**Ant-shaped six-legged walking robot**

**Who it is for**
- Robotics clubs, schools and hobbyists who want to program gaits on a real walker.
- It must read as an ant at a glance, with a head and an abdomen, in red.

**What it must do**
- Walk forwards and sideways and turn on the spot, by radio.
- Carry 0.2 kg on its back.
- Walk for 0.3 h per charge, at no more than 45 W on average.

**Size and mass**
- Standing: at most 500 mm long, 480 mm wide and 220 mm high.
- At least 80 mm between the body and the floor, for cables and toys.
- 2.0 kg ready to run.

**Handling**
- No damage from a hand pressing with 100 N on the back or 50 N on the abdomen.
- A stop control, reached from behind, cuts the power to the legs whatever the software does. Releasing it must not restart the robot.
- Indoor use on dry floors.

**Battery**
- Users already own the packs: two-cell lithium, 105 x 34 x 17 mm, 125 g, 7.4 V, 2.2 Ah, with a built-in 60 A protection board and an XT60 plug.
- They charge them on their own chargers, off the robot.
- Packs are changed without tools.

**Repair**
- Users can make a spare for a broken leg part at home, where many have a desktop printer with a 200 x 200 mm bed, and fit it with hand tools.
- Motors and other bought parts come from hobby or general suppliers.

**Making**
- 20 robots a year.
- The maker is a small 3D-printing workshop. It can't make moulds or dies, and one person assembles each robot at a bench.

# The design

## What one leg has to hold

Eighteen servos alone weigh 12 x 55 + 6 x 60 = 1,020 g. With the pack, structure and screws I expect about 2.3 kg. With the payload that is 2.5 kg, or 24.5 N.

In a tripod gait one middle leg stands alone on its side. Its foot stands a little further out than the opposite pair, so it takes just under half: about 11 N. This sizes the lift joint.

Abuse is the second case. I load a claw's tip with 33 N upward. In the wide standing pose the foot is 74 mm outside the lift axis, so this makes 2.4 N m there, more than the lift servo's stall.

## Choosing the layout

| Choice | Taken | Rejected, and why |
|---|---|---|
| Joints per leg | Three: hip, lift, knee | Two: a foot 103 mm from the hip drifts 3 mm sideways in a 25 mm half-stride, and the robot can't sidestep |
| Servo class | Standard, 40 x 20 mm | Micro, about 0.2 N m stalled: even a 1 kg robot asks 4.9 N x 44 mm = 0.22 N m |
| Hip support | Between two plates 49 mm apart | One deck: 33 N at 133 mm tilts the servo's output bearing with 4.4 N m |
| Left and right legs | All the same hand | Mirrored: two versions of coxa and claw to keep as spares |
| Servo supply | Straight from the pack | A regulator would have to pass up to 46 A with all servos stalled |

Same-handed legs have a price: each foot stands 23 mm beside its hip's radial line, so the two sides don't mirror.

## Leg lengths and servo torque

The lift axis is 59 mm out from the hip and 117 mm above the floor. The femur is 62 mm long, and the claw's tip is 159 mm from the knee. With the femur raised about 42 degrees, the walking foot stands almost under the knee, 44 mm outside the lift axis.

- **Lift:** the lever grows to 55 mm at the end of a stride, so 11 N x 0.055 m = 0.6 N m. I count a third of stall as continuous. A 1.3 N m servo gives 0.43 and fails; a 2 N m servo in the same case gives 0.67.
- **Knee:** about 0.25 N m at worst, an estimate, against 0.43.
- **Hip:** the weight puts no torque on it. 0.43 N m at 103 mm pushes with 4 N per foot.

In the wide pose a lone middle leg would need 11 N x 0.074 m = 0.8 N m, so the middle feet step in before the walk starts and step out last. The hips swing 35 degrees either way. A corner leg may use its last degrees towards the middle only after the middle leg has given way; the controller sees to that.

## Every joint held at both ends

The servo's horn drives one plate. Opposite it, a steel pin runs in a 5 x 10 x 4 ball bearing. At the hip the 4.4 N m becomes a pair of forces of about 100 N, some 45 mm apart. The horn alone locates the joint along its axis; the pin floats 0.5 mm, which takes up the scatter of printed parts.

The lift and knee servos face opposite ways. Each femur plate therefore has a horn at one end and a bearing at the other, and one part serves both sides.

## Keeping the claw on

The claw overlaps its cradle by only 8.4 mm, because the servo's case is in the way. A side load of 11 N at the tip pries with 11 x 111 / 4.25 = 287 N on two bolts. Screws in plastic would be a poor hold, so two M3 bolts go right through claw, cradle and servo ear into lock nuts. Ring dowels take the knee's stall: 8.4 N x 123 mm / 10 mm = 103 N each, about 6 MPa on the plastic.

## Body, pack and stop

Two domed plates, 212 x 149 mm, are held apart by four posts. Head and abdomen slide in on tongues. With 50 N on the abdomen, the tongues see 50 x 51 / 49 = 52 N of push and pull.

The pack is strapped to a belly hatch with two thumb screws. The servos are types for 6 to 8.4 V. One board under the upper dome feeds two rails of nine servos, each with a 25 A fuse (23 A stalled). The stop switch, in the abdomen's right flank, clears a latch that cuts both rails; the operator must re-arm by radio.

Servo leads are cut to length and laid in open channels, so no plug is threaded through a hole. They bow behind each hip for its swing and are tied to a post.

## Materials and processes at 20 a year

| Piece | Material and process | What it asks of the shape |
|---|---|---|
| Top and lower plate, hatch | PA12, powder printed, painted | Hollows open for the powder; bearing seats bored |
| Head, abdomen | PA12, powder printed, painted | 1.5 mm walls, a mouth to empty them |
| Coxa, knee cradle | PETG, filament printed | A flat face to print on; pin holes reamed |
| Femur plate, claw | PETG, filament printed flat | Layers in the plane of bending |
| Femur spacer | PETG, filament printed upright | Flat ends, reamed dowel holes |
| Idler pin | Stainless steel 303, turned | All diameters in one chucking |
| Body post | Aluminium 6061, hexagon bar, turned | Stud above, thread below |
| Controller board | FR4 | Clamped by the posts |

Powder printing needs no supports inside the shells. The legs are PETG, so that users can make spares on their own printers.

Bought: servos, horns, bearings, screws, inserts, dowels, plugs, fuses, switches, receiver, pack and the reamers for spares.

## Assembly and service

1. Build the coxas and tibias with their servos, then close each femur round them.
2. Screw the hip horns under the top plate, clamp the board there with the posts, hang the legs, plug in and tie their leads.
3. Close the lower plate over the six hip pins.
4. Slide in head and abdomen, plug them in through the battery bay, and fit the hatch.

A claw changes from outside with a key and a socket. A hip servo needs the belly opened.

## Check against the brief

- **Length, width, height:** met; 453, about 413 and 193 mm against 500, 480 and 220.
- **Floor clearance:** met; 98 mm under the coxas against 80, a few millimetres less under the knee leads.
- **Mass:** missed; about 2.3 kg estimated against 2.0. The servos are nearly half of it. Servos and pack take 1,145 g, so the rest would have to shrink from about 1,155 to 855 g, and the legs would lose stiffness. I ask the buyer whether 2.3 kg will do.
- **Payload:** not shown for walking forwards: 0.6 of 0.67 N m leaves only about a tenth, on an estimated mass. The first robot must be weighed; if it is heavier, the stride must shrink. Sideways steps must be short: 0.67 N m / 11 N allows a lever of 61 mm, so a middle foot may step out by only about 17 mm. A bare dome would give a load nothing to hold on to, so the top plate has four M3 inserts, 40 x 30 mm apart, in pads level with its crown. The pads are closed below and end 7 mm above the board, so no screw reaches it.
- **Forwards, sideways, turning:** the joints allow it; gaits to be tested.
- **0.3 h at 45 W:** 45 W is 6.1 A, and 2.2 Ah / 6.1 A = 0.36 h from a full discharge, but 0.29 h with a fifth of the charge left in the pack. To be tested. To keep that fifth, the robot may take 1.76 Ah x 7.4 V / 0.3 h = 43 W at most. The logic takes 0.7 W of it, so the controller slows the steps when the servo rails average more than 42 W. Whether that is enough, and how fast the robot still walks, is part of the test.
- **Pack, plug, change without tools:** met; thumb screws, hook-and-loop straps and a bay of 123 x 35.5 mm. The pack is charged off the robot.
- **100 N and 50 N by hand:** to be tested, the 2.4 mm dome skin first. On three feet, the lone middle one takes about 45 N of the 100 on top of its 11 N, and 56 N x 0.044 m = 2.5 N m overcomes the lift servos. Unless their gears are shown to survive that, a stronger servo or a stop must take the load.
- **Stop:** to be tested on each robot, with the reach from behind; the latch is there for it.
- **Spares made at home:** met for size, as every printed leg part fits on 120 x 80 mm. Fitting with hand tools is to be tested: pin holes and bearing seats must be reamed or bored to size. Three bottoming reamers of 2.98, 5 and 9.95 mm, turned by hand, come with each robot for these and for the dowel holes, which adds to its price.
- **Bought parts from hobby or general suppliers:** met; servos, bearings, screws and plugs are standard types.
- **Indoor, dry:** the grip of the bare PETG claws isn't shown; if they slip on smooth floors, they need rubber tips. The joints are open to dust.
- **20 a year without moulds:** met; every made piece is printed, turned or a circuit board. Assembly by one person has yet to be tried: six hip pins enter the lower plate at once, which may take a jig.
- **Ant shape, red:** met.

Known weak spots: there is no brake, so the body sinks when the power goes. The joint limits are in software only. Both stay open: users' gaits must not be able to override the limits, and the knee leads, which hang lowest, need a guard if the body can land on them.

The mass is still open: the model that follows doesn't have the 300 g saving, and I won't release it without the buyer's answer.

design.py (build123d, millimetres) builds the pieces and their assembly, and ends with product, the parts list, where each made piece names the folder of its shop programs. Its other words: bodies: what moves as one, the first standing still; joins: how the copies of a body hold; joints: a tree, each at 0 in the pose drawn; cables: drawn only; order: each copy with the way it comes from, and how far; show: about six seconds of the product at work; carries: the load of its use; yearly: how many are made in a year; spec: the ratings, loads, sizes and flows of such a product; drives: what moves each axis; tools: tool points with their payload; balances: it walks, flies, swims or balances. Part 1 of 2:

FILE: design.py
"""Ant hexapod: six like legs of three servos each, between two domed plates, with a head and an abdomen."""
from functools import cache
from math import acos, asin, atan2, copysign, cos, degrees, dist, hypot, pi, radians, sin, sqrt

from build123d import *


UP = (Align.CENTER, Align.CENTER, Align.MIN)
DOWN = (Align.CENTER, Align.CENTER, Align.MAX)
CUT = Mode.SUBTRACT
LEAD_IN = 0.4
PRINT_PLAY = 0.2

# Servo: the standard case of the MG996R and DS3218, in its own coordinates. Its output is the z axis, the ears' underside z = 0.
SERVO_L, SERVO_W = 40.4, 20
SERVO_NOSE = 10.1  # from the output to the near end of the case
SERVO_MID = SERVO_NOSE - SERVO_L / 2
SERVO_UP, SERVO_DOWN, SERVO_SEAMS = 10, 26.7, (5, -17.5)
EAR_L, EAR_T, EAR_HOLE, EAR_PITCH = 54.5, 2.5, 4.4, (49.5, 10)
EAR_HOLES = [(SERVO_MID + end * EAR_PITCH[0] / 2, side * EAR_PITCH[1] / 2) for end in (1, -1) for side in (1, -1)]
REAR_EAR = (SERVO_MID - EAR_PITCH[0] / 2, 0)
COLLAR_D, COLLAR_TOP, GEAR_COVER_D, GEAR_COVER_X = 13, SERVO_UP + 1.6, 10, -8
SPLINE_D, SPLINE_TEETH, SPLINE_TOP, SPLINE_TAP = 5.9, 25, COLLAR_TOP + 3.8, 4.8  # 25T servo spline, tapped M3
LEAD_T, LEAD_W, LEAD_Z, LEAD_SUNK = 1.3, 3.9, 4 - SERVO_DOWN, 1.5  # the flat three-wire lead leaves the near end face straight out

# Joint stack along a servo's axis; z = 0 is the cradle's face
EAR_SEAT = 5
SEATED, EAR_TOP = Pos(0, 0, EAR_SEAT), EAR_SEAT + EAR_T
HORN_FACE = 21.5  # face of the plate that the horn drives
HORN_SUNK, HORN_T, HORN_HUB, HORN_TIP = 0.6, 2.5, 10, 5.5
HORN_TOP = HORN_FACE + HORN_SUNK
CENTRE_D, CENTRE_DEPTH = 6.2, 2.8  # the centre screw's head stands on the horn, in a blind hole of the femur plate
HORN_INNER, HORN_OUTER = 9, 12.5  # radii of the horn's holes
GAP = 49  # between the body plates, and between the femur plates
IDLER_FACE = HORN_FACE - GAP
BEARING_BORE, BEARING_D, BEARING_W = 5, 10, 4  # MR105ZZ
SEAT_D, SEAT_RELIEF = BEARING_D - 0.05, 8  # bored; the bearing is shut in between its shoulder and the pin's collar
IDLER_FLOAT = 0.5  # the horn alone locates a joint along its axis; this takes up the printed pieces' scatter
PIN_SHANK_D, PIN_SHANK_L, PIN_HOLE_DEPTH = 5.03, 3.5, 4  # the idler pin's knurled shank, pressed into a reamed 5 mm hole
PIN_COLLAR_D, PIN_COLLAR_T, PIN_FLANGE_D = 6.6, 0.7, 13  # the flange is the boss between cradle and plate; it keeps the pin from tilting
PIN_JOURNAL_D, PIN_JOURNAL_L, PIN_CHAMFER = 4.98, 4.3, 0.4
PIN_SIGHT = 4

# Cradle: a band under the ears and a cup round the output's end
CRADLE_W, CRADLE_R, BAND, CUP, CUP_BACK = 25.5, 5, 12, 25.5, -8
CRADLE_FRONT, CRADLE_BACK, PAD_R = 17.5, -39, 2
POCKET_L, POCKET_W = SERVO_L + 0.5, SERVO_W + 0.5  # the standard servo's window
POCKET_BACK, FLOOR = SERVO_MID - POCKET_L / 2, EAR_SEAT - SERVO_DOWN - PRINT_PLAY
EAR_SCREW_L, EAR_PILOT, EAR_PILOT_DEPTH = 9.5, 2.5, 9  # for tapping screws 2.9 in PETG
WINDOW_W, WINDOW_H, WINDOW_R, WINDOW_Z = 10, 9.5, 2, -16.5
NOTCH_W, NOTCH_L, NOTCH_R = 5, 4.5, 1  # the lead folds into this notch while the servo slides in
GROOVE_Y, GROOVE_W, GROOVE_H = 7, 5, 1.7  # the lead's groove under the servo
GROOVE_Z, EXIT_Z = FLOOR - GROOVE_H / 2, EAR_SEAT + LEAD_Z
TURN_ROOM = 15.5  # the lead turns back within this reach

# Coxa. Its hip servo stands at the origin, x runs outward.
HIP_Z = 154
LIFT_OUT, LIFT_DROP, COXA_SLOPE = 59, 37, 40
BLOCK_W = 32
HAUNCH = 2  # the lift cradle's lower wall is this much thicker, for the servo's stall
PORT_X, PORT_Z, PORT_L, PORT_H = 19.3, -16, 13.4, 10.4
CHANNEL_Y, CHANNEL_W, CHANNEL_H = -8.8, 4.4, 2.7  # open below: the lift and knee leads are laid in, plugs and all
CHANNEL_TABS, TAB_L, TAB_T, TAB_SLIT = (-5, 14), 4, 1, 1.6  # a lead slips edgewise past these tabs

# Femur
FEMUR, PLATE_T, PLATE_END_R, PLATE_WAIST = 62, 8, 17, 23
RECESS_D, RECESS_DEPTH = 16, 2.6
HORN_SCREW_SUNK, SPACER_SCREW_SUNK = 2.2, 2.8
DOWEL_D, DOWEL_L, DOWEL_X, DOWEL_SIGHT = 3, 10, 7, 2.5
DOWEL_REAM, DOWEL_DRILL, DOWEL_DEPTH = 2.98, 2.8, 6.4
SPACER_R, SPACER_END_R = 7, 3.5
KEEPER_Y, KEEPER_Z = 4, 13.5  # slot for the knee lead

# Tibia, in the knee servo's coordinates: the claw runs toward -x and curves in toward +y
CLAW_T, CLAW_EDGE_R = 8, 2.5
CLAW_ROOT, CLAW_ROOT_W = SERVO_NOSE - SERVO_L - 0.3, 23
CLAW_TIP, CLAW_TIP_R = (-142, 60.5), 4.5
CLAW_OUTER = [(-66, -9), (-97, 2.5), (-123.5, 23)]
CLAW_INNER = [(-62, 14.5), (-93.5, 26), (-120, 44.5)]
CLAW_TIP_SLANT = 53
CLAW_SCREWS = EAR_HOLES[2:]
CLAW_HOLE, CLAW_SCREW_L = 3.4, 35  # M3 through bolts
NUT_AF, NUT_T, NUT_FLANGE_D, NUT_FLANGE_T = 5.5, 4.5, 8, 0.8  # their lock nuts stand on the ear, where a socket reaches them
SLEEVE_D, SLEEVE_BORE, SLEEVE_L = 4.98, 3.2, 7  # a ring dowel round each bolt: the pair keys the claw
SLEEVE_REAM, SLEEVE_SEAT, SLEEVE_DRILL, SLEEVE_DEPTH = 5, 3.7, 4.8, 4.2

# Body plates
HIP_X, HIP_Y, LOBE_R = 85, 53.5, 21
HIPS = [(x, y) for y in (-HIP_Y, HIP_Y) for x in (-HIP_X, 0, HIP_X)]
TOP_Z, LOWER_Z = HIP_Z + HORN_FACE, HIP_Z + IDLER_FACE
RIM = 1.5
DOME = [  # height; centre of the corner lobe; of the side lobe; centre and radius of the scallop; radius of the hollow ends; how far the scallop's rolled lip stands out
    (RIM, (HIP_X, HIP_Y), HIP_Y, (HIP_X / 2, 54), 21.5, 187, 0),
    (4, (83.5, 54), 50.5, (43, 54), 23.5, 180, 1.8),
    (5.2, (81.5, 51.5), 48.5, (43, 54), 24.4, 177, 1.6),
    (6.3, (79, 47.5), 46, (43.5, 54.5), 25.5, 175, 0),
    (7.4, (76, 41.5), 43, (44, 54.5), 26.5, 172, 0),
    (8.6, (72, 34), 40, (44.5, 55), 28, 170, 0),
    (11, (60, 20), 32, (46, 56), 32, 170, 0),
    (13.5, (42, 10.5), 21, (49, 60), 39.5, 170, 0),
    (15.3, (22, 6), 9, (62, 74), 61.5, 170, 0),
]
CROWN_R, CROWN_Z, CROWN_RISE = 32, 16.3, 0.9
LOAD_POINTS = [(x, y) for x in (-20, 20) for y in (-15, 15)]
LOAD_TOP, LOAD_PAD_D, LOAD_PAD_L = CROWN_Z + CROWN_RISE, 10, 10  # the load's pads end well above the board and its soldered pins
LOBE_HOLE, LOBE_STEP = 13.5, 2.6
HORN_PILOT = 1.7  # for tapping screws 2.2
HOLLOW_L, HOLLOW_W, HOLLOW_RIM, HIP_PAD, HORN_PAD, DOME_SKIN = 166, 122, 6, 17.5, 7, 2.4
OPEN_W, OPEN_RIM, LID = 76, 11, 1.2  # the lower plate's hollow is open only this far; beyond, it runs on under the flat face
SPINE, RIB, HOLLOW_DEPTH = (133, 41), (19, 67), 3  # the lower plate's frame round the battery bay
POST_X, POST_Y = 44, 23
POSTS = [(x, y) for x in (-POST_X, POST_X) for y in (-POST_Y, POST_Y)]
POST_AF, POST_STUD, POST_TAP, POST_SUNK, POST_PAD, POST_SCREW_SEAT = 6, 7, 9, 1, 10, 6
POST_RELIEF_D, POST_RELIEF_L = 2.3, 1.5
SHELL_SCREW_X, SHELL_SCREW_Y, SHELL_SCREW_SEAT = 91, 10, 2.4
SHELL_SCREWS = [(x, y) for x in (-SHELL_SCREW_X, SHELL_SCREW_X) for y in (-SHELL_SCREW_Y, SHELL_SCREW_Y)]

# Head and abdomen. Rows: x from the neck, half width, bottom, top, height of the widest line.
NECK_X, SHELL_Z, SHELL_WALL, FULLNESS = 100, (TOP_Z + LOWER_Z) / 2, 1.5, 2.2
HEAD = [
    (-6, 20, -21, 20, 7), (5, 35.5, -25, 26.5, -2), (16, 44, -27, 28.5, -6), (28, 47, -27, 29, -6),
    (42, 46.5, -25, 27.5, -4), (60, 42.5, -21.5, 24, -3), (80, 35.5, -17.5, 19, -2), (98, 27, -13.5, 14, -1),
    (111, 19.5, -10.5, 10, -0.5), (119, 12.5, -7.5, 6.5, -0.5), (123, 6.5, -4.5, 3.5, -0.5), (124.5, 1.5, -1.5, 0.5, -0.5),
]
ABDOMEN = [
    (-6, 26, -21, 20.5, 5), (5, 36, -24.5, 25.5, 3), (16, 39.5, -26.5, 25, 0.5), (28, 39, -26.5, 23.5, -0.5),
    (42, 37, -25, 21, -1), (60, 30.5, -20.5, 15.5, -2), (80, 22.5, -13, 11, -1), (100, 14, -4.5, 10, 3),
    (112, 8.5, 2, 10.5, 6.5), (122, 4, 7.7, 12, 10), (128.5, 1.6, 11, 13.5, 12.5),  # the point is blunted
]
HEAD_ROOM, ABDOMEN_ROOM = 9, 8  # the rows up to which each is hollow
TONGUE_W, TONGUE_T, TONGUE_L, TONGUE_RAMP = 28, 6.5, 14.5, 3
TONGUE_PLAY, TONGUE_CHAMFER = 0.3, 1  # the upper tongue bears on the top plate; the play is under the lower one
TONGUE_FACES = [Pos(0, 0, GAP / 2), Pos(0, 0, TONGUE_PLAY - GAP / 2) * Rot(180, 0, 0)]
TONGUE_HOLES = [face * Pos(SHELL_SCREW_X - NECK_X, side * SHELL_SCREW_Y) for face in TONGUE_FACES for side in (1, -1)]
GUIDE_L, GUIDE_T = 10, 2  # a guide under the top plate leads each upper tongue to its screws
SCOOP, SCOOP_R, BACK_WALL = 13, 11, 3  # the back is scooped out to clear the coxas
SWING_ROOM = 3  # the abdomen's neck stands this far off the rear hip servos at the end of their swing
MOUTH_W, MOUTH_H, MOUTH_Z = 30, 26, 2
SHELF_Z, SHELF_T, SHELF_L, SHELF_W = MOUTH_Z - MOUTH_H / 2, 1.5, 50, 24

# Electrics
BOARD_L, BOARD_W, BOARD_T, BOARD_R = 156, 56, 1.6, 4
BOARD_Z = TOP_Z - BOARD_T
XH_PITCH, XH_HOLE, XH_H, XH_PLUG = 2.5, 0.95, 7, 3  # JST XH
XT60_PITCH, XT60_HOLE, XT60_H, XT60_PLUG = 7.2, 4.5, 15.5, 8  # Amass XT60
HOLDER, HOLDER_PINS, HOLDER_HOLE = (16, 6.7, 7.4), (9.92, 3.4), 1.78  # Keystone 3568
FUSE, BLADE, BLADE_PITCH = (10.9, 3.6, 8.8), (2.8, 0.8, 6), 8.1  # mini blade fuse, ISO 8820-3
LEG_POSTS = [(copysign(POST_X, x or y), copysign(POST_Y, y)) for x, y in HIPS]  # the post to which each leg's leads are tied
BANK_X, MIDDLE_BANK_X, BANK_Y, SOCKET_STEP = 42, 19, 8.5, 7  # all sockets and both fuses hang over the battery bay
SERVO_SOCKETS = [(copysign((BANK_X if hip[0] else MIDDLE_BANK_X) + k * SOCKET_STEP, x), copysign(BANK_Y, y)) for hip, (x, y) in zip(HIPS, LEG_POSTS) for k in (1, 0, -1)]
FUSES = [(side * MIDDLE_BANK_X, -side * BANK_Y) for side in (1, -1)]
POWER_SOCKET, SIGNAL_SOCKET, RADIO_SOCKET = (0, 0), (57, 0), (-57, -12)
LEAD_TIE_W, LEAD_TIE_T, LEAD_TIE_HEAD, LEAD_TIE_Z, MIDDLE_TIE_Z = 2.5, 1, (3.6, 5, 4.7), 139, 146
BATTERY_L, BATTERY_W, BATTERY_H, BATTERY_X, BATTERY_SUNK = 105, 34, 17, 5, 8  # the usual 2S pack; it lies aft, to leave room for its leads
BATTERY_TOP = LOWER_Z - BATTERY_SUNK + BATTERY_H
BAY_L, BAY_W, BAY_R = 123, 35.5, 1.5
HATCH_PLAY, HATCH_LEDGE, HATCH_WING, HATCH_STOP = 0.3, 2.5, 14, (2, 8, 3)
HATCH_SCREW_Y, HATCH_SCREW_SEAT = 24, 13
HATCH_POCKET_W, HATCH_POCKETS = 29, [(0, 35, 6.6), (-41, 13, 4.2), (41, 13, 4.2)]  # middle, length, depth
HATCH_SCREWS = [(0, side * HATCH_SCREW_Y) for side in (1, -1)]
FINGER_W, FINGER_L = 18, 16  # a notch at each end of the bay lets a finger under the hatch
TIE_X, TIE_W, TIE_T, TIE_FLOOR = 26, 12, 1.3, 4
RECEIVER, UNIT_X, TAPE = (36, 22, 8), 18, (30, 20, 1)

# The main and the stop switch sit in the abdomen's right flank
SWITCH_RIM, SWITCH_CUT, SWITCH_DEPTH, SWITCH_TAB, PANEL = (21, 15), (19.2, 13), 12.5, 7, 2  # rocker switch 21 x 15
SWITCH_SEATS = [Pos(x, y, z) * Rot(0, 0, -aft) * Rot(up - 90, 0, 0) for x, y, z, aft, up in ((31, 35.8, 2, 7, 11), (57, 26.6, 2, 22, 28))]

# Ranges and the pose. Each leg: name, the hip's centre and its angle from +x, the knee servo's lean from upright.
HIP_SWING, GIVE_WAY, LIFT_RANGE, KNEE_RANGE = 35, 18, (-45, 75), (40, 150)  # the controller's limits
LEGS = [("front left", -113, -120.5, 32), ("middle left", -90, -83.5, 33), ("rear left", -67, -57, 33.5),
        ("front right", 113, 136, 30.5), ("middle right", 90, 88, 29), ("rear right", 67, 44.5, 31)]

# The lift servo's place in the coxa, and the places of the horns on the femur
LIFT_PLANE = Plane((LIFT_OUT, CRADLE_W / 2, -LIFT_DROP), (cos(radians(COXA_SLOPE)), 0, -sin(radians(COXA_SLOPE))), (0, 1, 0))
KNEE_SIDE = CRADLE_W / 2 + IDLER_FACE + HORN_FACE
LIFT_HORN = Plane((0, CRADLE_W / 2, 0), (1, 0, 0), (0, 1, 0)).location
KNEE_HORN = Plane((FEMUR, KNEE_SIDE, 0), (-1, 0, 0), (0, -1, 0)).location
FLIP = Rot(180, 0, 0)
CUP_FACE = Pos(0, 0, -CUP) * FLIP
CRADLE_SEATS = [Pos(*hole, -BAND) * FLIP for hole in CLAW_SCREWS]
SPACER_ENDS = [Pos(0, 0, GAP / 2), Pos(0, 0, -GAP / 2) * FLIP]


# ---------------------------------------------------------------- shared shapes

def contour(corner, side_y, scallop, scallop_r, end_r, lip):
    """Points round six lobes joined by tangent hollow arcs; the lip fades out toward the lobes."""
    corner_r, side_r = dist(corner, scallop) - scallop_r, dist((0, side_y), scallop) - scallop_r
    end_x = corner[0] + sqrt((end_r + corner_r) ** 2 - corner[1] ** 2)
    to_end = atan2(corner[1], end_x - corner[0])
    from_corner = atan2(scallop[1] - corner[1], scallop[0] - corner[0]) % (2 * pi)
    from_side = atan2(scallop[1] - side_y, scallop[0])
    arcs = [(end_x, 0, end_r, 0, pi, pi - to_end, 3), (*corner, corner_r, 0, -to_end, from_corner, 5),
            (*scallop, scallop_r, lip, from_corner - pi, from_side - pi, 5), (0, side_y, side_r, 0, from_side, pi / 2, 3)]
    spokes = [(x, y, r - out * sin(pi * k / n), a + (b - a) * k / n) for x, y, r, out, a, b, n in arcs for k in range(n)]
    quarter = [(x + r * cos(turn), y + r * sin(turn)) for x, y, r, turn in spokes]
    half = quarter + [(0, side_y + side_r)] + [(-x, y) for x, y in quarter[:0:-1]]
    return half + [(-x, -y) for x, y in half]


def ring(points):
    """The face inside a smooth closed curve."""
    return Face(Wire([Edge.make_spline([Vector(p) for p in points], periodic=True, parameters=list(range(len(points) + 1)))]))


@cache
def swell():
    """The six-lobed dome of both body plates, solid, on its flat face."""
    levels = [[(x, y, z) for x, y in contour(*row)] for z, *row in DOME]
    levels.append([(CROWN_R * x / hypot(x, y), CROWN_R * y / hypot(x, y), CROWN_Z) for x, y, _ in levels[-1]])
    with BuildPart() as plate:
        loft([ring(level) for level in levels])
        extrude(plate.faces().filter_by(GeomType.PLANE).sort_by(Axis.Z)[0], RIM, dir=(0, 0, -1))
        with BuildSketch(Plane.XZ):
            with BuildLine():
                TangentArc((0, CROWN_Z + CROWN_RISE), (CROWN_R - 0.5, CROWN_Z), tangent=(1, 0))
                Polyline((CROWN_R - 0.5, CROWN_Z), (0, CROWN_Z), (0, CROWN_Z + CROWN_RISE))
            make_face()
        revolve(axis=Axis.Z)
    return plate.part


def hollow_outline(width, rim):
    """The plan of a plate's hollow, which leaves a rim round the scallops and pads for the posts."""
    with BuildSketch() as outline:
        Rectangle(HOLLOW_L, width)
        with GridLocations(HIP_X, 2 * HIP_Y, 2, 2):
            Circle(LOBE_R + rim, mode=CUT)
        fillet(outline.vertices(), 2)
        with Locations(*[(x, y + copysign(POST_PAD / 2, y)) for x, y in POSTS]):
            SlotCenterToCenter(POST_PAD, POST_PAD, rotation=90, mode=CUT)
    return outline.sketch


def dome(framed=False):
    """The dome hollowed to a skin; framed, it keeps a spine, a cross rib and the flat face of its lobes."""
    with BuildPart() as hollow:
        with BuildSketch(Plane.XY.offset(LID if framed else 0)):
            add(hollow_outline(HOLLOW_W, HOLLOW_RIM))
            with Locations(*HIPS):
                Circle(HIP_PAD / 2, mode=CUT)
                if not framed:
                    SlotCenterToCenter(2 * HORN_OUTER, HORN_PAD, rotation=90, mode=CUT)
        extrude(amount=CROWN_Z)
        if framed:
            extrude(hollow_outline(OPEN_W, OPEN_RIM), LID, dir=(0, 0, 1))
            with Locations((0, 0, HOLLOW_DEPTH)):
                Box(*SPINE, CROWN_Z, align=UP, mode=CUT)
            Box(*RIB, 2 * CROWN_Z, align=UP, mode=CUT)
        with Locations((0, 0, -DOME_SKIN)):
            add(swell(), mode=Mode.INTERSECT)
    with BuildPart() as plate:
        add(swell())
        add(hollow.part, mode=CUT)
    return plate.part


@cache
def bore(*steps):
    """A stepped hole down from z = 0, with a lead-in: (diameter, depth) for each step."""
    mouth, points, top = steps[0][0] / 2, [], LEAD_IN
    for diameter, depth in steps:
        points += [(diameter / 2, -top), (diameter / 2, -depth)]
        top = depth
    with BuildPart() as hole:
        with BuildSketch(Plane.XZ):
            Polygon((0, 0), (mouth + LEAD_IN, 0), *points, (0, -top), align=None)
        revolve(axis=Axis.Z)
    return hole.part


def bearing_seat():
    """The outer ring stops on a shoulder; the inner ring runs clear of the floor."""
    return bore((SEAT_D, BEARING_W), (SEAT_RELIEF, BEARING_W + 0.4), (PIN_SIGHT, 20))


def sleeve_seat():
    """Reamed for a claw's ring dowel; the bolt's hole goes on through."""
    with BuildPart() as seat:
        add(bore((SLEEVE_REAM, SLEEVE_SEAT), (SLEEVE_DRILL, SLEEVE_DEPTH), (CLAW_HOLE, BAND + EAR_SEAT)))
        with Locations((0, 0, -SLEEVE_DEPTH)):  # the drill's point
            Cone(0, SLEEVE_DRILL / 2, 0.3 * SLEEVE_DRILL, align=DOWN)
    return seat.part


def horn_outline(play=0.0):
    with BuildSketch() as outline:
        Circle(HORN_HUB / 2 + play)
        with GridLocations(2 * HORN_OUTER, 0, 2, 1):
            Circle(HORN_TIP / 2 + play)
        make_hull()
    return outline.sketch


@cache
def cradle():
    """Band, cup and the pads for the ears, before the servo's room is cut."""
    with BuildPart() as body:
        with BuildSketch(Plane.XZ):
            Polygon((CRADLE_BACK, 0), (CRADLE_BACK, -BAND), (CUP_BACK, -BAND), (CUP_BACK, -CUP), (CRADLE_FRONT, -CUP), (CRADLE_FRONT, 0), align=None)
        extrude(amount=CRADLE_W / 2, both=True)
        fillet(body.edges().filter_by(Axis.Z).group_by(Axis.X)[-1], CRADLE_R)
        fillet(body.edges().filter_by(Axis.Z).group_by(Axis.X)[0], 2)
        with BuildSketch():
            with Locations(((CRADLE_FRONT + CRADLE_BACK) / 2, 0)):
                RectangleRounded(CRADLE_FRONT - CRADLE_BACK, SERVO_W, PAD_R)
        extrude(amount=EAR_SEAT)
    return body.part


@cache
def servo_room(side):
    """What each cradle gives up: the pocket, the lead's way on that side, the ear screws' pilots and the idler pin's hole."""
    with BuildPart() as room:
        with Locations((SERVO_MID, 0, FLOOR)):
            Box(POCKET_L, POCKET_W, EAR_SEAT - FLOOR, align=UP)
        for height, length in ((0, POCKET_L), (EAR_SEAT, POCKET_L + 2 * LEAD_IN)):  # lead-ins on the side walls and on the pads
            with BuildSketch(Plane.XY.offset(height)):
                with Locations((SERVO_MID, 0)):
                    Rectangle(length, POCKET_W + 2 * LEAD_IN)
            extrude(amount=-LEAD_IN, taper=45)
        with Locations(((CUP_BACK + TURN_ROOM) / 2, side * GROOVE_Y, GROOVE_Z)):
            Box(TURN_ROOM - CUP_BACK, GROOVE_W, GROOVE_H)
        with Locations(((SERVO_NOSE + TURN_ROOM) / 2, side * (GROOVE_Y + (GROOVE_W - NOTCH_W) / 2) / 2, FLOOR - GROOVE_H)):
            Box(TURN_ROOM - SERVO_NOSE, GROOVE_Y + (GROOVE_W + NOTCH_W) / 2, EXIT_Z + LEAD_W / 2 - FLOOR + GROOVE_H, align=UP)
        with BuildSketch(Plane.XY.offset(FLOOR)):
            with Locations((SERVO_NOSE, 0)):
                RectangleRounded(2 * NOTCH_L, NOTCH_W, NOTCH_R)
        extrude(amount=EAR_SEAT - FLOOR)
        with Locations(SEATED), Locations(*EAR_HOLES):
            add(bore((EAR_PILOT, EAR_PILOT_DEPTH)))
        with Locations(CUP_FACE):
            add(bore((BEARING_BORE, PIN_HOLE_DEPTH)))
    return room.part


@cache
def end_window():
    with BuildPart() as window:
        with BuildSketch(Plane.YZ.offset(SERVO_NOSE)):
            with Locations((0, WINDOW_Z)):
                RectangleRounded(WINDOW_W, WINDOW_H, WINDOW_R)
        extrude(amount=CRADLE_FRONT - SERVO_NOSE)
    return window.part


def oval(x, half, bottom, top, widest):
    turns = [2 * pi * k / 16 for k in range(16)]
    full = lambda v: copysign(abs(v) ** (2 / FULLNESS), v)
    return ring([(x, half * full(sin(t)), widest - full(cos(t)) * (widest - bottom if cos(t) > 0 else top - widest)) for t in turns])


def inside(rows):
    """The rows of the room within a shell: each size less the wall, measured square to the skin."""
    inner = []
    for before, row, after in zip(rows, rows[1:], rows[2:]):
        wall = [SHELL_WALL * hypot(1, (after[k] - before[k]) / (after[0] - before[0])) for k in (1, 2, 3)]
        inner.append((row[0], row[1] - wall[0], row[2] + wall[1], row[3] - wall[2], row[4]))
    return inner


def shell(rows, room_rows, fittings):
    """A hollow body with two tongues that go between the body plates; the fittings stay standing in its room."""
    upper, lower = (face.position.Z for face in TONGUE_FACES)
    with BuildPart() as room:
        loft([oval(*row) for row in inside(rows[:room_rows + 2])])
        with BuildSketch(Plane.XZ):
            with Locations((SCOOP - 25, 0)):
                RectangleRounded(50 + 2 * BACK_WALL, GAP - 2 * (TONGUE_T - BACK_WALL), SCOOP_R + BACK_WALL)
        extrude(amount=60, both=True, mode=CUT)
        add(fittings, mode=CUT)
    with BuildPart() as body:
        loft([oval(*row) for row in rows])
        with BuildSketch(Plane.XZ) as tongues:
            root = GAP / 2 - TONGUE_T - 1
            Polygon((-TONGUE_L, upper), (-TONGUE_L, lower), (-TONGUE_RAMP, lower), (0, -root), (0, root), (-TONGUE_RAMP, upper), align=None)
            chamfer(tongues.vertices().group_by(Axis.X)[0], TONGUE_CHAMFER)
        extrude(amount=TONGUE_W / 2, both=True)
        with BuildSketch(Plane.XZ):
            with Locations((SCOOP - 25, 0)):
                RectangleRounded(50, GAP - 2 * TONGUE_T, SCOOP_R)
        extrude(amount=60, both=True, mode=CUT)
        add(room.part, mode=CUT)
        with BuildSketch(Plane.YZ):
            with Locations((0, MOUTH_Z)):
                Rectangle(MOUTH_W, MOUTH_H)
        extrude(amount=SCOOP + BACK_WALL + 1, mode=CUT)
        with Locations(*TONGUE_HOLES):  # heat-set inserts M3
            Cylinder(2, TONGUE_T, align=DOWN, mode=CUT)
    return body.part


# ---------------------------------------------------------------- made pieces

def button_head_holes(places, seat):
    """Counterbored holes for M3 button heads, through a dome."""
    with BuildPart() as holes:
        with Locations(*places):
            Cylinder(1.7, CROWN_Z, align=UP)
            with Locations((0, 0, seat)):
                Cylinder(3.2, CROWN_Z, align=UP)
    return holes.part


def hatch_room(play):
    """The battery hatch's share of the lower dome: it seats on a ledge at each end and under two wings."""
    with BuildPart() as room:
        with BuildSketch(Plane.XY.offset(BATTERY_SUNK)):
            RectangleRounded(BAY_L + 2 * (HATCH_LEDGE - play), BAY_W - 2 * play, BAY_R)
            SlotCenterToCenter(2 * HATCH_SCREW_Y, HATCH_WING - 2 * play, rotation=90)
        extrude(amount=CROWN_Z)
    return room.part


def tie_notches():
    with BuildPart() as notches:
        with GridLocations(2 * TIE_X, BATTERY_W + TIE_T, 2, 2):
            Box(TIE_W + 1, TIE_T + 1, 2 * CROWN_Z, align=UP)
    return notches.part


def make_top_plate():
    with BuildPart() as plate:
        add(dome())
        with Locations(*[(x, y, LOAD_TOP) for x, y in LOAD_POINTS]):  # the load's pads, with blind holes for heat-set inserts M3
            Cylinder(LOAD_PAD_D / 2, LOAD_PAD_L, align=DOWN)
            Cylinder(2, 7.5, align=DOWN, mode=CUT)
        with BuildSketch():  # the hip horns lie across the body
            with Locations(*HIPS):
                add(horn_outline(PRINT_PLAY), rotation=90)
        extrude(amount=HORN_SUNK, mode=CUT)
        with Locations(*HIPS):
            Cylinder(HORN_HUB / 2, CROWN_Z, align=UP, mode=CUT)
            with Locations((0, 0, LOBE_STEP)):
                Cylinder(LOBE_HOLE / 2, CROWN_Z, align=UP, mode=CUT)
            with Locations(*[(0, side * r) for side in (1, -1) for r in (HORN_INNER, HORN_OUTER)]):
                Cylinder(HORN_PILOT / 2, CROWN_Z, align=UP, mode=CUT)
        with Locations(*POSTS):  # heat-set inserts M3
            Cylinder(2, 7.5, align=UP, mode=CUT)
        add(button_head_holes(SHELL_SCREWS, SHELL_SCREW_SEAT), mode=CUT)
        with BuildSketch():  # the tongues' guides, flared at the mouth
            stop, half = NECK_X - TONGUE_L - TONGUE_PLAY, TONGUE_W / 2 + TONGUE_PLAY
            mouth = stop + GUIDE_L
            edge = [(stop, half), (mouth - 3, half), (mouth, half + 1), (mouth, half + GUIDE_T), (stop - GUIDE_T, half + GUIDE_T)]
            with PolarLocations(0, 2):
                Polygon(*edge, *[(x, -y) for x, y in reversed(edge)], align=None)
        extrude(amount=GUIDE_T, dir=(0, 0, -1))
    return plate.part


def make_lower_plate():
    """Built dome up like the top plate; it is fitted upside down."""
    with BuildPart() as plate:
        add(dome(framed=True))
        with BuildSketch():  # the battery bay and its hatch's seat
            RectangleRounded(BAY_L, BAY_W, BAY_R)
        extrude(amount=BATTERY_SUNK, mode=CUT)
        add(hatch_room(0), mode=CUT)
        add(tie_notches(), mode=CUT)
        with Locations(*HATCH_SCREWS):  # heat-set inserts M3
            Cylinder(2, BATTERY_SUNK, align=UP, mode=CUT)
        with BuildSketch():  # the finger notches
            SlotOverall(BAY_L + 2 * FINGER_L, FINGER_W)
        extrude(amount=CROWN_Z, mode=CUT)
        with Locations(*[Pos(x, y) * FLIP for x, y in HIPS]):
            add(bearing_seat(), mode=CUT)
        with Locations(*[Pos(x, y) * FLIP for x, y in POSTS]):
            add(bore((7.2, POST_SUNK), (3.4, POST_SCREW_SEAT), (6.2, CROWN_Z)), mode=CUT)
        add(button_head_holes(SHELL_SCREWS, SHELL_SCREW_SEAT), mode=CUT)
    return plate.part


def make_battery_hatch():
    # The middle of the lower dome, in the lower plate's coordinates; the battery is strapped to its flat side
    with BuildPart() as hatch:
        add(swell())
        add(hatch_room(HATCH_PLAY), mode=Mode.INTERSECT)
        add(tie_notches(), mode=CUT)
        with Locations((0, 0, BATTERY_SUNK + TIE_FLOOR)), GridLocations(2 * TIE_X, 0, 2, 1):  # the ties lie in these grooves
            Box(TIE_W + 1, BAY_W, CROWN_Z, align=UP, mode=CUT)
        with Locations((BATTERY_X, 0, BATTERY_SUNK)), GridLocations(BATTERY_L + 1 + HATCH_STOP[0], 0, 2, 1):
            Box(*HATCH_STOP, align=DOWN)
        for x, length, depth in HATCH_POCKETS:
            with Locations((x, 0, BATTERY_SUNK)):
                Box(length, HATCH_POCKET_W, depth, align=UP, mode=CUT)
        add(button_head_holes(HATCH_SCREWS, HATCH_SCREW_SEAT), mode=CUT)
    return hatch.part


def make_head():
    with BuildPart() as shelf:  # for the receiver, on a web
        with Locations((0, 0, SHELF_Z)):
            Box(2 * SHELF_L, SHELF_W, SHELF_T, align=DOWN)
            Box(2 * SHELF_L, SHELF_T, GAP, align=DOWN)
    return shell(HEAD, HEAD_ROOM, shelf.part)


def make_abdomen():
    length, width = SWITCH_RIM
    with BuildPart() as panels:  # a flat panel for each switch
        with Locations(*[seat * Pos(0, 0, -PANEL) for seat in SWITCH_SEATS]):
            Box(length + 5, width + 5, SWITCH_DEPTH, align=UP)
    with BuildPart() as abdomen:
        add(shell(ABDOMEN, ABDOMEN_ROOM, panels.part))
        with Locations(*SWITCH_SEATS):
            Box(length + 1, width + 1, SWITCH_DEPTH, align=UP, mode=CUT)
            Box(*SWITCH_CUT, SWITCH_DEPTH, align=DOWN, mode=CUT)
        with BuildSketch():  # room for the rear hip servos' corners, under the top plate
            swung = [Pos(x - NECK_X, y) * Rot(0, 0, centre + copysign(HIP_SWING, y)) for (x, y), (_, centre, *_) in zip(HIPS, LEGS) if x > 0]
            with Locations(*swung), Locations((SERVO_MID, 0)):
                RectangleRounded(SERVO_L + 2 * SWING_ROOM, SERVO_W + 2 * SWING_ROOM, SWING_ROOM)
        extrude(amount=GAP / 2, both=True, mode=CUT)
    return abdomen.part


def make_coxa():
    slope = radians(COXA_SLOPE)
    ends = [LIFT_PLANE.from_local_coords((POCKET_BACK, side * BLOCK_W / 2, 0)) for side in (-1, 1)]
    along_slope = lambda end, z: (end.X - (z - end.Z) * cos(slope) / sin(slope), z)
    with BuildPart() as coxa:
        add(cradle())
        with BuildSketch(Plane.XZ):  # the block that joins the two cradles
            Polygon((0, 0), (0, -CUP), along_slope(ends[1], -CUP), (ends[1].X, ends[1].Z), (ends[0].X, ends[0].Z), along_slope(ends[0], 0), align=None)
        extrude(amount=CRADLE_W / 2, both=True)
        with Locations(LIFT_PLANE):
            add(cradle())
        with BuildSketch(LIFT_PLANE):
            wall = CRADLE_W / 2
            Polygon((CRADLE_BACK, wall), (0, wall), (CUP_BACK, wall + HAUNCH), (CRADLE_BACK, wall + HAUNCH), align=None)
        extrude(amount=-BAND)
        add(servo_room(1), mode=CUT)
        with Locations(LIFT_PLANE):
            add(servo_room(1), mode=CUT)
            add(end_window(), mode=CUT)
            with Locations(REAR_EAR):  # a rod through this hole pushes the lift servo out
                Hole(EAR_PILOT / 2)
        with BuildSketch(Plane.XZ):  # the port, through which the hip servo's lead is dressed
            with Locations((PORT_X, PORT_Z)):
                RectangleRounded(PORT_L, PORT_H, 1.5)
        extrude(amount=CRADLE_W / 2, both=True, mode=CUT)
        with BuildSketch(Plane.XZ.offset(-CHANNEL_Y)):  # the channel follows the underside
            mouth, roof = ends[1] + Vector(sin(slope), 0, cos(slope)) * CHANNEL_H, CHANNEL_H - CUP
            Polygon((CUP_BACK, roof), (CUP_BACK, ends[1].Z), (ends[1].X, ends[1].Z), (mouth.X, mouth.Z), along_slope(mouth, roof), align=None)
        extrude(amount=CHANNEL_W / 2, both=True, mode=CUT)
        slit = CHANNEL_Y + CHANNEL_W / 2 - TAB_SLIT
        with Locations(*[(x, (slit - CRADLE_W / 2) / 2, -CUP) for x in CHANNEL_TABS]):
            Box(TAB_L, CRADLE_W / 2 + slit, TAB_T, align=DOWN)
    return coxa.part


def make_femur_plate():
    """The horn's end is at the origin; the inner face is z = 0."""
    half = PLATE_WAIST / 2
    waist_r = ((FEMUR / 2) ** 2 + half ** 2 - PLATE_END_R ** 2) / (2 * (PLATE_END_R - half))
    blend = Vector(FEMUR / 2, waist_r + half).normalized() * PLATE_END_R
    with BuildPart() as plate:
        with BuildSketch():
            with BuildLine():
                ThreePointArc((blend.X, blend.Y), (-PLATE_END_R, 0), (blend.X, -blend.Y))
                ThreePointArc((FEMUR - blend.X, blend.Y), (FEMUR + PLATE_END_R, 0), (FEMUR - blend.X, -blend.Y))
                for side in (1, -1):
                    ThreePointArc((blend.X, side * blend.Y), (FEMUR / 2, side * half), (FEMUR - blend.X, side * blend.Y))
            make_face()
        extrude(amount=PLATE_T)
        chamfer(plate.edges().filter_by(GeomType.CIRCLE), LEAD_IN)
        extrude(horn_outline(PRINT_PLAY), HORN_SUNK, dir=(0, 0, 1), mode=CUT)
        Cylinder(CENTRE_D / 2, CENTRE_DEPTH, align=UP, mode=CUT)
        with Locations((0, 0, PLATE_T)):
            with GridLocations(2 * HORN_INNER, 0, 2, 1):
                Hole(1.1)
            with GridLocations(2 * HORN_OUTER, 0, 2, 1):
                CounterBoreHole(1.1, 2, HORN_SCREW_SUNK)
            with Locations((FEMUR / 2, 0)):
                CounterBoreHole(1.4, 2.5, SPACER_SCREW_SUNK)
            with Locations((FEMUR, 0)):
                Hole(RECESS_D / 2, RECESS_DEPTH)
        with Locations(Pos(FEMUR / 2, 0) * FLIP), GridLocations(2 * DOWEL_X, 0, 2, 1):  # the step shuts the dowel in
            add(bore((DOWEL_D + PRINT_PLAY, DOWEL_L / 2 + 0.6), (DOWEL_SIGHT, PLATE_T)), mode=CUT)
        with Locations(Pos(FEMUR, 0) * FLIP):
            add(bearing_seat(), mode=CUT)
    return plate.part


def make_femur_spacer():
    """Its middle is the origin; +y is the femur's underside."""
    with BuildPart() as spacer:
        with BuildSketch():
            Circle(SPACER_R)
            with GridLocations(2 * DOWEL_X, 0, 2, 1):
                Circle(SPACER_END_R)
            make_hull()
        extrude(amount=GAP / 2, both=True)
        for end in SPACER_ENDS:
            with Locations(end):
                Cylinder(1.75, 7, align=DOWN, mode=CUT)  # heat-set insert M2.5
                with GridLocations(2 * DOWEL_X, 0, 2, 1):
                    add(bore((DOWEL_REAM, DOWEL_L / 2), (DOWEL_DRILL, DOWEL_DEPTH)), mode=CUT)
        with Locations((0, KEEPER_Y, KEEPER_Z)):  # the knee lead slips edgewise into this keeper
            Box(4 * DOWEL_X, 2, 6, mode=CUT)
            with Locations((0, SPACER_R / 2, 2.2)):
                Box(4 * DOWEL_X, SPACER_R, 1.6, mode=CUT)
            with Locations(*[(side * (DOWEL_X + 2.5), SPACER_R / 2) for side in (1, -1)]):
                Box(2 * DOWEL_X, SPACER_R, 6, mode=CUT)
    return spacer.part


def make_knee_cradle():
    with BuildPart() as knee:
        add(cradle())
        add(servo_room(1), mode=CUT)
        add(end_window(), mode=CUT)
        with Locations(*CRADLE_SEATS):
            add(sleeve_seat(), mode=CUT)
    return knee.part


def make_claw():
    """In the knee servo's x and y; the face against the cradle is z = 0."""
    tip = Vector(CLAW_TIP)
    way = Vector(-1, 0).rotate(Axis.Z, -CLAW_TIP_SLANT)
    flanks = [way.rotate(Axis.Z, side * 80) for side in (1, -1)]
    with BuildPart() as claw:
        with BuildSketch():
            with BuildLine():
                for side, flank, points in zip((-1, 1), flanks, (CLAW_OUTER, CLAW_INNER)):
                    Spline((CLAW_ROOT, side * CLAW_ROOT_W / 2), *points, tip + flank * CLAW_TIP_R, tangents=[(-1, 0), flank.rotate(Axis.Z, side * 90)])
                ThreePointArc(*[tip + v * CLAW_TIP_R for v in (flanks[0], way, flanks[1])])
                Line((CLAW_ROOT, -CLAW_ROOT_W / 2), (CLAW_ROOT, CLAW_ROOT_W / 2))
            make_face()
        extrude(amount=-CLAW_T)
        fillet(claw.edges().filter_by(GeomType.LINE, reverse=True), CLAW_EDGE_R)
        with Locations(*CLAW_SCREWS):
            add(sleeve_seat(), mode=CUT)
        with Locations(REAR_EAR):
            Hole(1)
    return claw.part


PIN_SHOULDER = -CUP - IDLER_FACE - IDLER_FLOAT  # collar and flange together


def make_idler_pin():
    """The collar's face toward the bearing is z = 0; the journal points down."""
    journal, collar, flange, shank = (d / 2 for d in (PIN_JOURNAL_D, PIN_COLLAR_D, PIN_FLANGE_D, PIN_SHANK_D))
    top = PIN_SHOULDER + PIN_SHANK_L
    with BuildPart() as pin:
        with BuildSketch(Plane.XZ):
            Polygon((0, -PIN_JOURNAL_L), (journal, -PIN_JOURNAL_L), (journal, 0), (collar, 0), (collar, PIN_COLLAR_T), (flange, PIN_COLLAR_T),
                    (flange, PIN_SHOULDER), (shank, PIN_SHOULDER), (shank, top), (0, top), align=None)
        revolve(axis=Axis.Z)
        rims = pin.edges().filter_by(GeomType.CIRCLE).sort_by(Axis.Z)
        chamfer([rims[0], rims[-1]], PIN_CHAMFER)
    return pin.part


POST_L = GAP + POST_SUNK - BOARD_T


def make_body_post():
    """Hexagon bar, tapped M3 at z = 0, with an M3 stud on top."""
    with BuildPart() as post:
        with BuildSketch():
            RegularPolygon(POST_AF / 2, 6, major_radius=False)
        extrude(amount=POST_L)
        with Locations((0, 0, POST_L)):
            Cylinder(POST_RELIEF_D / 2, POST_RELIEF_L, align=UP)
            with Locations((0, 0, POST_RELIEF_L)):
                Cylinder(1.5, POST_STUD - POST_RELIEF_L, align=UP)
        chamfer(post.edges().sort_by(Axis.Z)[-1], LEAD_IN)
        Cylinder(1.5, POST_TAP, align=UP, mode=CUT)
        Cylinder(1.25, POST_TAP + 2, align=UP, mode=CUT)
    return post.part


def pins(at, count, pitch):
    """A connector's pins lie across the board."""
    return [(at[0], at[1] + (k - (count - 1) / 2) * pitch) for k in range(count)]


def make_controller_board():
    with BuildPart() as board:
        with BuildSketch():
            RectangleRounded(BOARD_L, BOARD_W, BOARD_R)
            for diameter, places in (
                (3.2, POSTS),
                (XH_HOLE, [p for at in (*SERVO_SOCKETS, RADIO_SOCKET) for p in pins(at, 3, XH_PITCH)]),
                (XH_HOLE, pins(SIGNAL_SOCKET, 4, XH_PITCH)),
                (XT60_HOLE, pins(POWER_SOCKET, 2, XT60_PITCH)),
                (HOLDER_HOLE, [p for x, y in FUSES for side in (1, -1) for p in pins((x + side * HOLDER_PINS[0] / 2, y), 2, HOLDER_PINS[1])]),
            ):
                with Locations(*places):
                    Circle(diameter / 2, mode=CUT)
        extrude(amount=BOARD_T)
    return board.part


# ---------------------------------------------------------------- bought pieces

def spline_outline(play=0.0):
    corners = [Vector(SPLINE_D / 2 + play - 0.3 * (k % 2), 0).rotate(Axis.Z, 180 * k / SPLINE_TEETH) for k in range(2 * SPLINE_TEETH)]
    with BuildSketch() as outline:
        Polygon(*corners, align=None)
    return outline.sketch


def make_servo_case():
    with BuildPart() as case:
        with BuildSketch(Plane.XY.offset(-SERVO_DOWN)):
            with Locations((SERVO_MID, 0)):
                RectangleRounded(SERVO_L, SERVO_W, 1)
        extrude(amount=SERVO_DOWN + SERVO_UP)
        chamfer(case.edges().filter_by(Axis.Z, reverse=True), 0.5)
        with BuildSketch(*[Plane.XY.offset(z) for z in SERVO_SEAMS]):  # between lid, middle and floor
            with Locations((SERVO_MID, 0)):
                Rectangle(SERVO_L + 1, SERVO_W + 1)
                RectangleRounded(SERVO_L - 0.5, SERVO_W - 0.5, 0.75, mode=CUT)
        extrude(amount=0.25, mode=CUT)
        with BuildSketch():
            with Locations((SERVO_MID, 0)):
                RectangleRounded(EAR_L, SERVO_W, 1.6)
            with Locations(*EAR_HOLES):
                Circle(EAR_HOLE / 2, mode=CUT)
        extrude(amount=EAR_T)
        with BuildSketch():
            Circle(COLLAR_D / 2)
            with Locations((GEAR_COVER_X, 0)):
                Circle(GEAR_COVER_D / 2)
        extrude(amount=COLLAR_TOP)
        with Locations((0, 0, COLLAR_TOP)):
            Hole(SPLINE_D / 2 + 0.05, 4)
        with Locations((SERVO_NOSE, 0, LEAD_Z)):  # where the lead comes out
            Box(2 * LEAD_SUNK, LEAD_W + 0.6, LEAD_T + 0.6, mode=CUT)
    return case.part


def make_servo_output():
    with BuildPart() as output:
        with Locations((0, 0, COLLAR_TOP)):
            Cylinder(SPLINE_D / 2, 4, align=DOWN)
        extrude(Pos(0, 0, COLLAR_TOP) * spline_outline(), SPLINE_TOP - COLLAR_TOP, dir=(0, 0, 1))
        with Locations((0, 0, SPLINE_TOP)):
            Hole(1.5, SPLINE_TAP)
    return output.part


def make_servo_horn():
    """Aluminium, two arms, as it sits in the joint: the outer holes are tapped M2, the inner ones clear a 2.2 screw."""
    with BuildPart() as horn:
        extrude(Pos(0, 0, HORN_TOP) * horn_outline(), HORN_T, dir=(0, 0, -1))
        with Locations((0, 0, HORN_TOP)):
            Cylinder(HORN_HUB / 2 - 0.1, HORN_TOP - EAR_SEAT - COLLAR_TOP - 0.4, align=DOWN)
            Hole(1.6)
            for radius, diameter in ((HORN_INNER, 2.4), (HORN_OUTER, 2)):
                with GridLocations(2 * radius, 0, 2, 1):
                    Hole(diameter / 2)
        extrude(Pos(0, 0, EAR_SEAT + SPLINE_TOP) * spline_outline(0.02), SPLINE_TOP - COLLAR_TOP, dir=(0, 0, -1), mode=CUT)
    return horn.part


def tube(outer, inner, length):
    """From z = 0 down."""
    with BuildPart() as part:
        Cylinder(outer / 2, length, align=DOWN)
        Hole(inner / 2)
    return part.part


def make_bearing_inner():
    return tube(6.9, BEARING_BORE, BEARING_W)


def make_bearing_outer():
    return tube(BEARING_D, 7, BEARING_W)


def screw(d, length, head_d, head_h, key=0.0, domed=False):
    """The head bears at z = 0. Without a key's size it is a tapping screw with a cross recess."""
    point = 0.12 * d if key else 0.8 * d
    with BuildPart() as part:
        with BuildSketch(Plane.XZ):
            with BuildLine():
                rim = (head_d / 2, head_h * (0.2 if domed else 0.9 if key else 0.5))
                crown = (head_d * (0.22 if domed else 0.46 if key else 0.32), head_h)
                Polyline(crown, (0, head_h), (0, -length), (d * (0.38 if key else 0.1), -length), (d / 2, point - length), (d / 2, 0), (head_d / 2, 0), rim)
                RadiusArc(rim, crown, -head_d * 0.55)
            make_face()
        revolve(axis=Axis.Z)
        with BuildSketch(Plane.XY.offset(head_h)):
            if key:
                RegularPolygon(key / 2, 6, major_radius=False)
            else:
                Rectangle(d, d / 4)
                Rectangle(d / 4, d)
        extrude(amount=-0.55 * head_h, mode=CUT)
    return part.part


def make_ear_screw():
    """Pan head with a collar, DIN 968, which spans the ear's wide hole."""
    with BuildPart() as part:
        add(screw(2.9, EAR_SCREW_L, 5.5, 2.4))
        Cylinder(7.5 / 2, 0.6, align=UP)
    return part.part


def make_hip_horn_screw():
    return screw(2.2, 7, 4.2, 1.8)


def make_centre_screw():
    return screw(3, 6, 5.7, 1.65, 2, domed=True)


def make_shell_screw():
    return screw(3, 8, 5.7, 1.65, 2, domed=True)


def make_horn_screw():
    return screw(2, 8, 3.8, 2, 1.5)


def make_leg_screw():
    return screw(2.5, 10, 4.5, 2.5, 2)


def make_claw_screw():
    """Button head with a flange, ISO 7380-2."""
    with BuildPart() as part:
        add(screw(3, CLAW_SCREW_L, 5.2, 1.65, 2, domed=True))
        Cylinder(6.9 / 2, 0.7, align=UP)
    return part.part


def make_claw_nut():
    """Lock nut with a flange and a nylon insert, DIN 6926."""
    with BuildPart() as nut:
        with BuildSketch():
            RegularPolygon(NUT_AF / 2, 6, major_radius=False)
        extrude(amount=NUT_T - 1)
        Cylinder(NUT_AF / 2 - 0.1, NUT_T, align=UP)
        fillet(nut.edges().sort_by(Axis.Z)[-1], 0.6)
        Cylinder(NUT_FLANGE_D / 2, NUT_FLANGE_T, align=UP)
        Hole(1.5)
    return nut.part


def make_claw_dowel():
    with BuildPart() as dowel:
        Cylinder(SLEEVE_D / 2, SLEEVE_L)
        chamfer(dowel.edges().filter_by(GeomType.CIRCLE), 0.3)
        Hole(SLEEVE_BORE / 2)
    return dowel.part


def make_hatch_screw():
    """Thumb screw M3 x 10 with a collar, DIN 464."""
    with BuildPart() as part:
        with Locations((0, 0, 5)):
            Cylinder(6, 2.5, align=UP)
            chamfer(part.edges().filter_by(GeomType.CIRCLE), 0.3)
            with PolarLocations(6, 34):
                Box(0.6, 0.6, 2.5, rotation=(0, 0, 45), align=UP, mode=CUT)
        Cylinder(3, 5, align=UP)
        Cylinder(1.5, 10, align=DOWN)
        chamfer(part.faces().sort_by(Axis.Z)[0].edges(), 0.3)
    return part.part


def make_post_screw():
    return screw(3, 12, 5.5, 3, 2.5)


def make_leg_insert():
    return tube(3.5, 2.5, 4)


def make_body_insert():
    return tube(4, 3, 6)


def make_dowel():
    with BuildPart() as dowel:
        Cylinder(DOWEL_D / 2, DOWEL_L, align=UP)
        chamfer(dowel.edges().filter_by(GeomType.CIRCLE), 0.3)
    return dowel.part


def block(length, width, height, radius):
    """On z = 0, with its edges along x rounded."""
    with BuildPart() as part:
        Box(length, width, height, align=UP)
        fillet(part.edges().filter_by(Axis.X), radius)
    return part.part


def make_battery():
    return block(BATTERY_L, BATTERY_W, BATTERY_H, 2)


def blades(play=0.0):
    width, thickness, length = BLADE
    with BuildPart() as pair:
        with Locations((0, 0, -HOLDER[2])), GridLocations(BLADE_PITCH, 0, 2, 1):
            Box(width + play, thickness, length + play, align=UP)
    return pair.part

def make_fuse_holder():
    """It hangs under the board."""
    with BuildPart() as holder:
        Box(*HOLDER, align=DOWN)
        add(blades(0.4), mode=CUT)
        with GridLocations(*HOLDER_PINS, 2, 2):
            Cylinder(0.75, 2.8, align=UP)
    return holder.part


def make_fuse():
    """As it sits in its holder."""
    with BuildPart() as fuse:
        with Locations((0, 0, -HOLDER[2])):
            Box(*FUSE, align=DOWN)
        add(blades())
    return fuse.part


def make_battery_tie():
    """A strap round the hatch and the battery; z = 0 is the battery's top."""
    with BuildPart() as tie:
        with BuildSketch(Plane.YZ):
            with Locations((0, -(BATTERY_H + TIE_FLOOR) / 2)):
                RectangleRounded(BATTERY_W + 2 * TIE_T, BATTERY_H + TIE_FLOOR + 2 * TIE_T, TIE_T)
                Rectangle(BATTERY_W, BATTERY_H + TIE_FLOOR, mode=CUT)
        extrude(amount=TIE_W / 2, both=True)
    return tie.part


def make_lead_tie():
    """Drawn round a post and the three leads that lie on its flat at +x."""
    with BuildSketch() as bundle:
        RegularPolygon(POST_AF / 2, 6, major_radius=False, rotation=30)
        with Locations((POST_AF / 2 + 1.5 * LEAD_T, 0)):
            Rectangle(3 * LEAD_T, LEAD_W)
        make_hull()
    with BuildPart() as tie:
        with BuildSketch():
            add(bundle.sketch)
            offset(amount=LEAD_TIE_T)
            add(bundle.sketch, mode=CUT)
        extrude(amount=LEAD_TIE_W / 2, both=True)
        with Locations((-(POST_AF + LEAD_TIE_HEAD[0]) / 2, 0)):
            Box(*LEAD_TIE_HEAD)
    return tie.part


def make_receiver():
    return block(*RECEIVER, 1.5)


def make_foam_tape():
    with BuildPart() as tape:
        Box(*TAPE, align=UP)
    return tape.part


def make_switch_housing():
    """Its rim seats on the panel at z = 0, and wedges snap out behind."""
    length, width = SWITCH_CUT
    with BuildPart() as housing:
        with BuildSketch():
            RectangleRounded(*SWITCH_RIM, 1)
        extrude(amount=2)
        Box(length - 0.3, width - 0.3, SWITCH_DEPTH, align=DOWN)
        with BuildSketch(Plane.XZ):
            end = length / 2 - 0.2
            Polygon((end, -PANEL), (end + 0.7, -PANEL - 0.2), (end, -8), align=None)
            mirror(about=Plane.YZ)
        extrude(amount=2.8, both=True)
        with Locations((0, 0, -4.6)):
            Box(length - 2.3, width - 1.7, 10, align=UP, mode=CUT)
        with Locations((0, 0, 1)):
            Cylinder(0.65, width - 0.8, rotation=(90, 0, 0), mode=CUT)
        with Locations(*[(x, 0, -SWITCH_DEPTH) for x in (0, SWITCH_TAB)]):
            Box(0.8, 4.8, 7.5, align=DOWN)
    return housing.part


def make_switch_rocker():
    """Its pivot is the y axis."""
    radius = SWITCH_CUT[0] / 2 - 1.3
    with BuildPart() as rocker:
        with BuildSketch(Plane.XZ):
            Circle(radius)
            Polygon((0, 1.3), (-radius, 2.8), (-radius, -2), (radius, -2), (radius, 2.8), align=None, mode=Mode.INTERSECT)
        extrude(amount=SWITCH_CUT[1] / 2 - 1, both=True)
        Cylinder(0.6, SWITCH_CUT[1] - 0.9, rotation=(90, 0, 0))
    return rocker.part


def socket(size, wall, count, pitch, pin_d, key):
    """A keyed shroud under a board (z = 0), with its pins through the board."""
    with BuildPart() as part:
        Box(*size, align=DOWN)
        with Locations((0, 0, -2)):
            Box(size[0] - 2 * wall, size[1] - 2 * wall, size[2], align=DOWN, mode=CUT)
            with Locations((size[0] / 2 - wall, 0)):
                Box(2 * key, 1, size[2] - 2, align=DOWN)
        with Locations(*[(x, y, 3) for x, y in pins((0, 0), count, pitch)]):
            Cylinder(pin_d / 2, size[2] + 1, align=DOWN)
    return part.part


def plug(size, wall, count, pitch, pin_d, key, grip):
    """The mate of socket, as it sits in it."""
    with BuildPart() as part:
        with Locations((0, 0, -2)):
            Box(size[0] - 2 * wall - 0.1, size[1] - 2 * wall - 0.1, size[2] - 2 + grip, align=DOWN)
            with Locations((size[0] / 2 - wall, 0)):
                Box(2 * key + 0.1, 1.1, size[2] - 1.5, align=DOWN, mode=CUT)
            with Locations(*pins((0, 0), count, pitch)):
                Cylinder(pin_d / 2, size[2] - 3.5, align=DOWN, mode=CUT)
    return part.part


def xh(count):
    return (5.8, 4.9 + (count - 1) * XH_PITCH, XH_H), 0.8, count, XH_PITCH, 0.8, 0.6


XT60 = ((8.1, 15.5, XT60_H), 0.8, 2, XT60_PITCH, 4.2, 0.8)


def make_servo_socket():
    return socket(*xh(3))


def make_servo_plug():
    return plug(*xh(3), XH_PLUG)


def make_signal_socket():
    return socket(*xh(4))


def make_signal_plug():
    return plug(*xh(4), XH_PLUG)


def make_power_socket():
    return socket(*XT60)


def make_power_plug():
    return plug(*XT60, XT60_PLUG)


# ---------------------------------------------------------------- the legs' places

TIBIA = hypot(*CLAW_TIP)
TIP_ANGLE = degrees(atan2(CLAW_TIP[1], -CLAW_TIP[0]))  # the tip lies this far inside the knee servo's line


class Leg:
    """One leg in its pose, with its claw on the floor."""

    def __init__(self, hip, post, name, centre, swing, lean):
        self.name, self.hip, self.centre, self.swing = name, hip, centre, swing
        self.lift = degrees(asin((CLAW_TIP_R + TIBIA * cos(radians(lean - TIP_ANGLE)) - HIP_Z + LIFT_DROP) / FEMUR))
        self.knee = 90 - self.lift + lean - TIP_ANGLE
        self.coxa = Pos(*hip, HIP_Z) * Rot(0, 0, swing)
        self.femur = self.coxa * Pos(LIFT_OUT, 0, -LIFT_DROP) * Rot(0, -self.lift, 0)
        self.tibia = self.femur * KNEE_HORN * Rot(0, 0, lean - self.lift - 90)
        self.servos = [self.coxa, self.coxa * LIFT_PLANE.location, self.tibia]
        self.horns = [Pos(*hip, HIP_Z) * Rot(0, 0, 90), self.femur * LIFT_HORN, self.femur * KNEE_HORN]
        self.plates = [horn * Pos(0, 0, HORN_FACE) for horn in self.horns[1:]]
        self.spacer = self.horns[1] * Pos(FEMUR / 2, 0, HORN_FACE - GAP / 2)
        self.claw = self.tibia * Pos(0, 0, -BAND)
        self.foot = (self.claw * Pos(*CLAW_TIP, -CLAW_T / 2)).position
        flat = degrees(atan2(copysign(sin(pi / 6), -post[1]), copysign(cos(pi / 6), hip[0] - post[0])))  # the post's flat on which the leads lie
        self.tie = Pos(*post, LEAD_TIE_Z if hip[0] else MIDDLE_TIE_Z) * Rot(0, 0, flat)


HIP, LIFT, KNEE = range(3)
EAR_SCREWS = [(joint, hole) for joint in (HIP, LIFT, KNEE) for hole in EAR_HOLES if joint != KNEE or hole not in CLAW_SCREWS]
legs = [Leg(hip, post, *row) for hip, post, row in zip(HIPS, LEG_POSTS, LEGS)]
servos = [place for leg in legs for place in leg.servos]
horns = [place for leg in legs for place in leg.horns]
plates = [place for leg in legs for place in leg.plates]
HEAD_AT, ABDOMEN_AT = Pos(-NECK_X, 0, SHELL_Z) * Rot(0, 0, 180), Pos(NECK_X, 0, SHELL_Z)
SWITCHES = [ABDOMEN_AT * seat for seat in SWITCH_SEATS]
ROCKER_ON = Pos(0, 0, 1) * Rot(0, 10, 0)


def under_board(at):
    return Pos(*at, BOARD_Z)


def on_shelf(length, height=0):
    return HEAD_AT * Pos(UNIT_X + length / 2, 0, SHELF_Z + height)


if __name__ == "__main__":
    coxa, plate, spacer, knee_cradle, claw = make_coxa(), make_femur_plate(), make_femur_spacer(), make_knee_cradle(), make_claw()
    case, output, horn, pin, post = make_servo_case(), make_servo_output(), make_servo_horn(), make_idler_pin(), make_body_post()
    inner, outer, dowel, leg_insert, body_insert = make_bearing_inner(), make_bearing_outer(), make_dowel(), make_leg_insert(), make_body_insert()
    ear_screw, centre_screw, horn_screw, hip_horn_screw = make_ear_screw(), make_centre_screw(), make_horn_screw(), make_hip_horn_screw()
    leg_screw, shell_screw, post_screw = make_leg_screw(), make_shell_screw(), make_post_screw()
    claw_screw, claw_nut, claw_dowel = make_claw_screw(), make_claw_nut(), make_claw_dowel()
    hatch_screw, tie, lead_tie = make_hatch_screw(), make_battery_tie(), make_lead_tie()
    servo_socket, servo_plug, holder, fuse = make_servo_socket(), make_servo_plug(), make_fuse_holder(), make_fuse()
    housing, rocker = make_switch_housing(), make_switch_rocker()
    faces = [Pos(0, 0, TOP_Z), Pos(0, 0, LOWER_Z) * FLIP]
    assembly = Compound(children=[
        faces[0] * make_top_plate(),  # Top plate-1
        faces[1] * make_lower_plate(),  # Lower plate-1
        faces[1] * make_battery_hatch(),  # Battery hatch-1
        HEAD_AT * make_head(),  # Head-1
        ABDOMEN_AT * make_abdomen(),  # Abdomen-1
        *[leg.coxa * coxa for leg in legs],  # Coxa
        *[at * plate for at in plates],  # Femur plate
        *[leg.spacer * spacer for leg in legs],  # Femur spacer
        *[leg.tibia * knee_cradle for leg in legs],  # Knee cradle
        *[leg.claw * claw for leg in legs],  # Claw
        *[leg.servos[joint] * SEATED * case for leg in legs for joint in (HIP, KNEE)],  # Servo case
        *[leg.horns[joint] * SEATED * output for leg in legs for joint in (HIP, KNEE)],  # Servo output
        *[leg.servos[LIFT] * SEATED * case for leg in legs],  # Lift servo case
        *[leg.horns[LIFT] * SEATED * output for leg in legs],  # Lift servo output
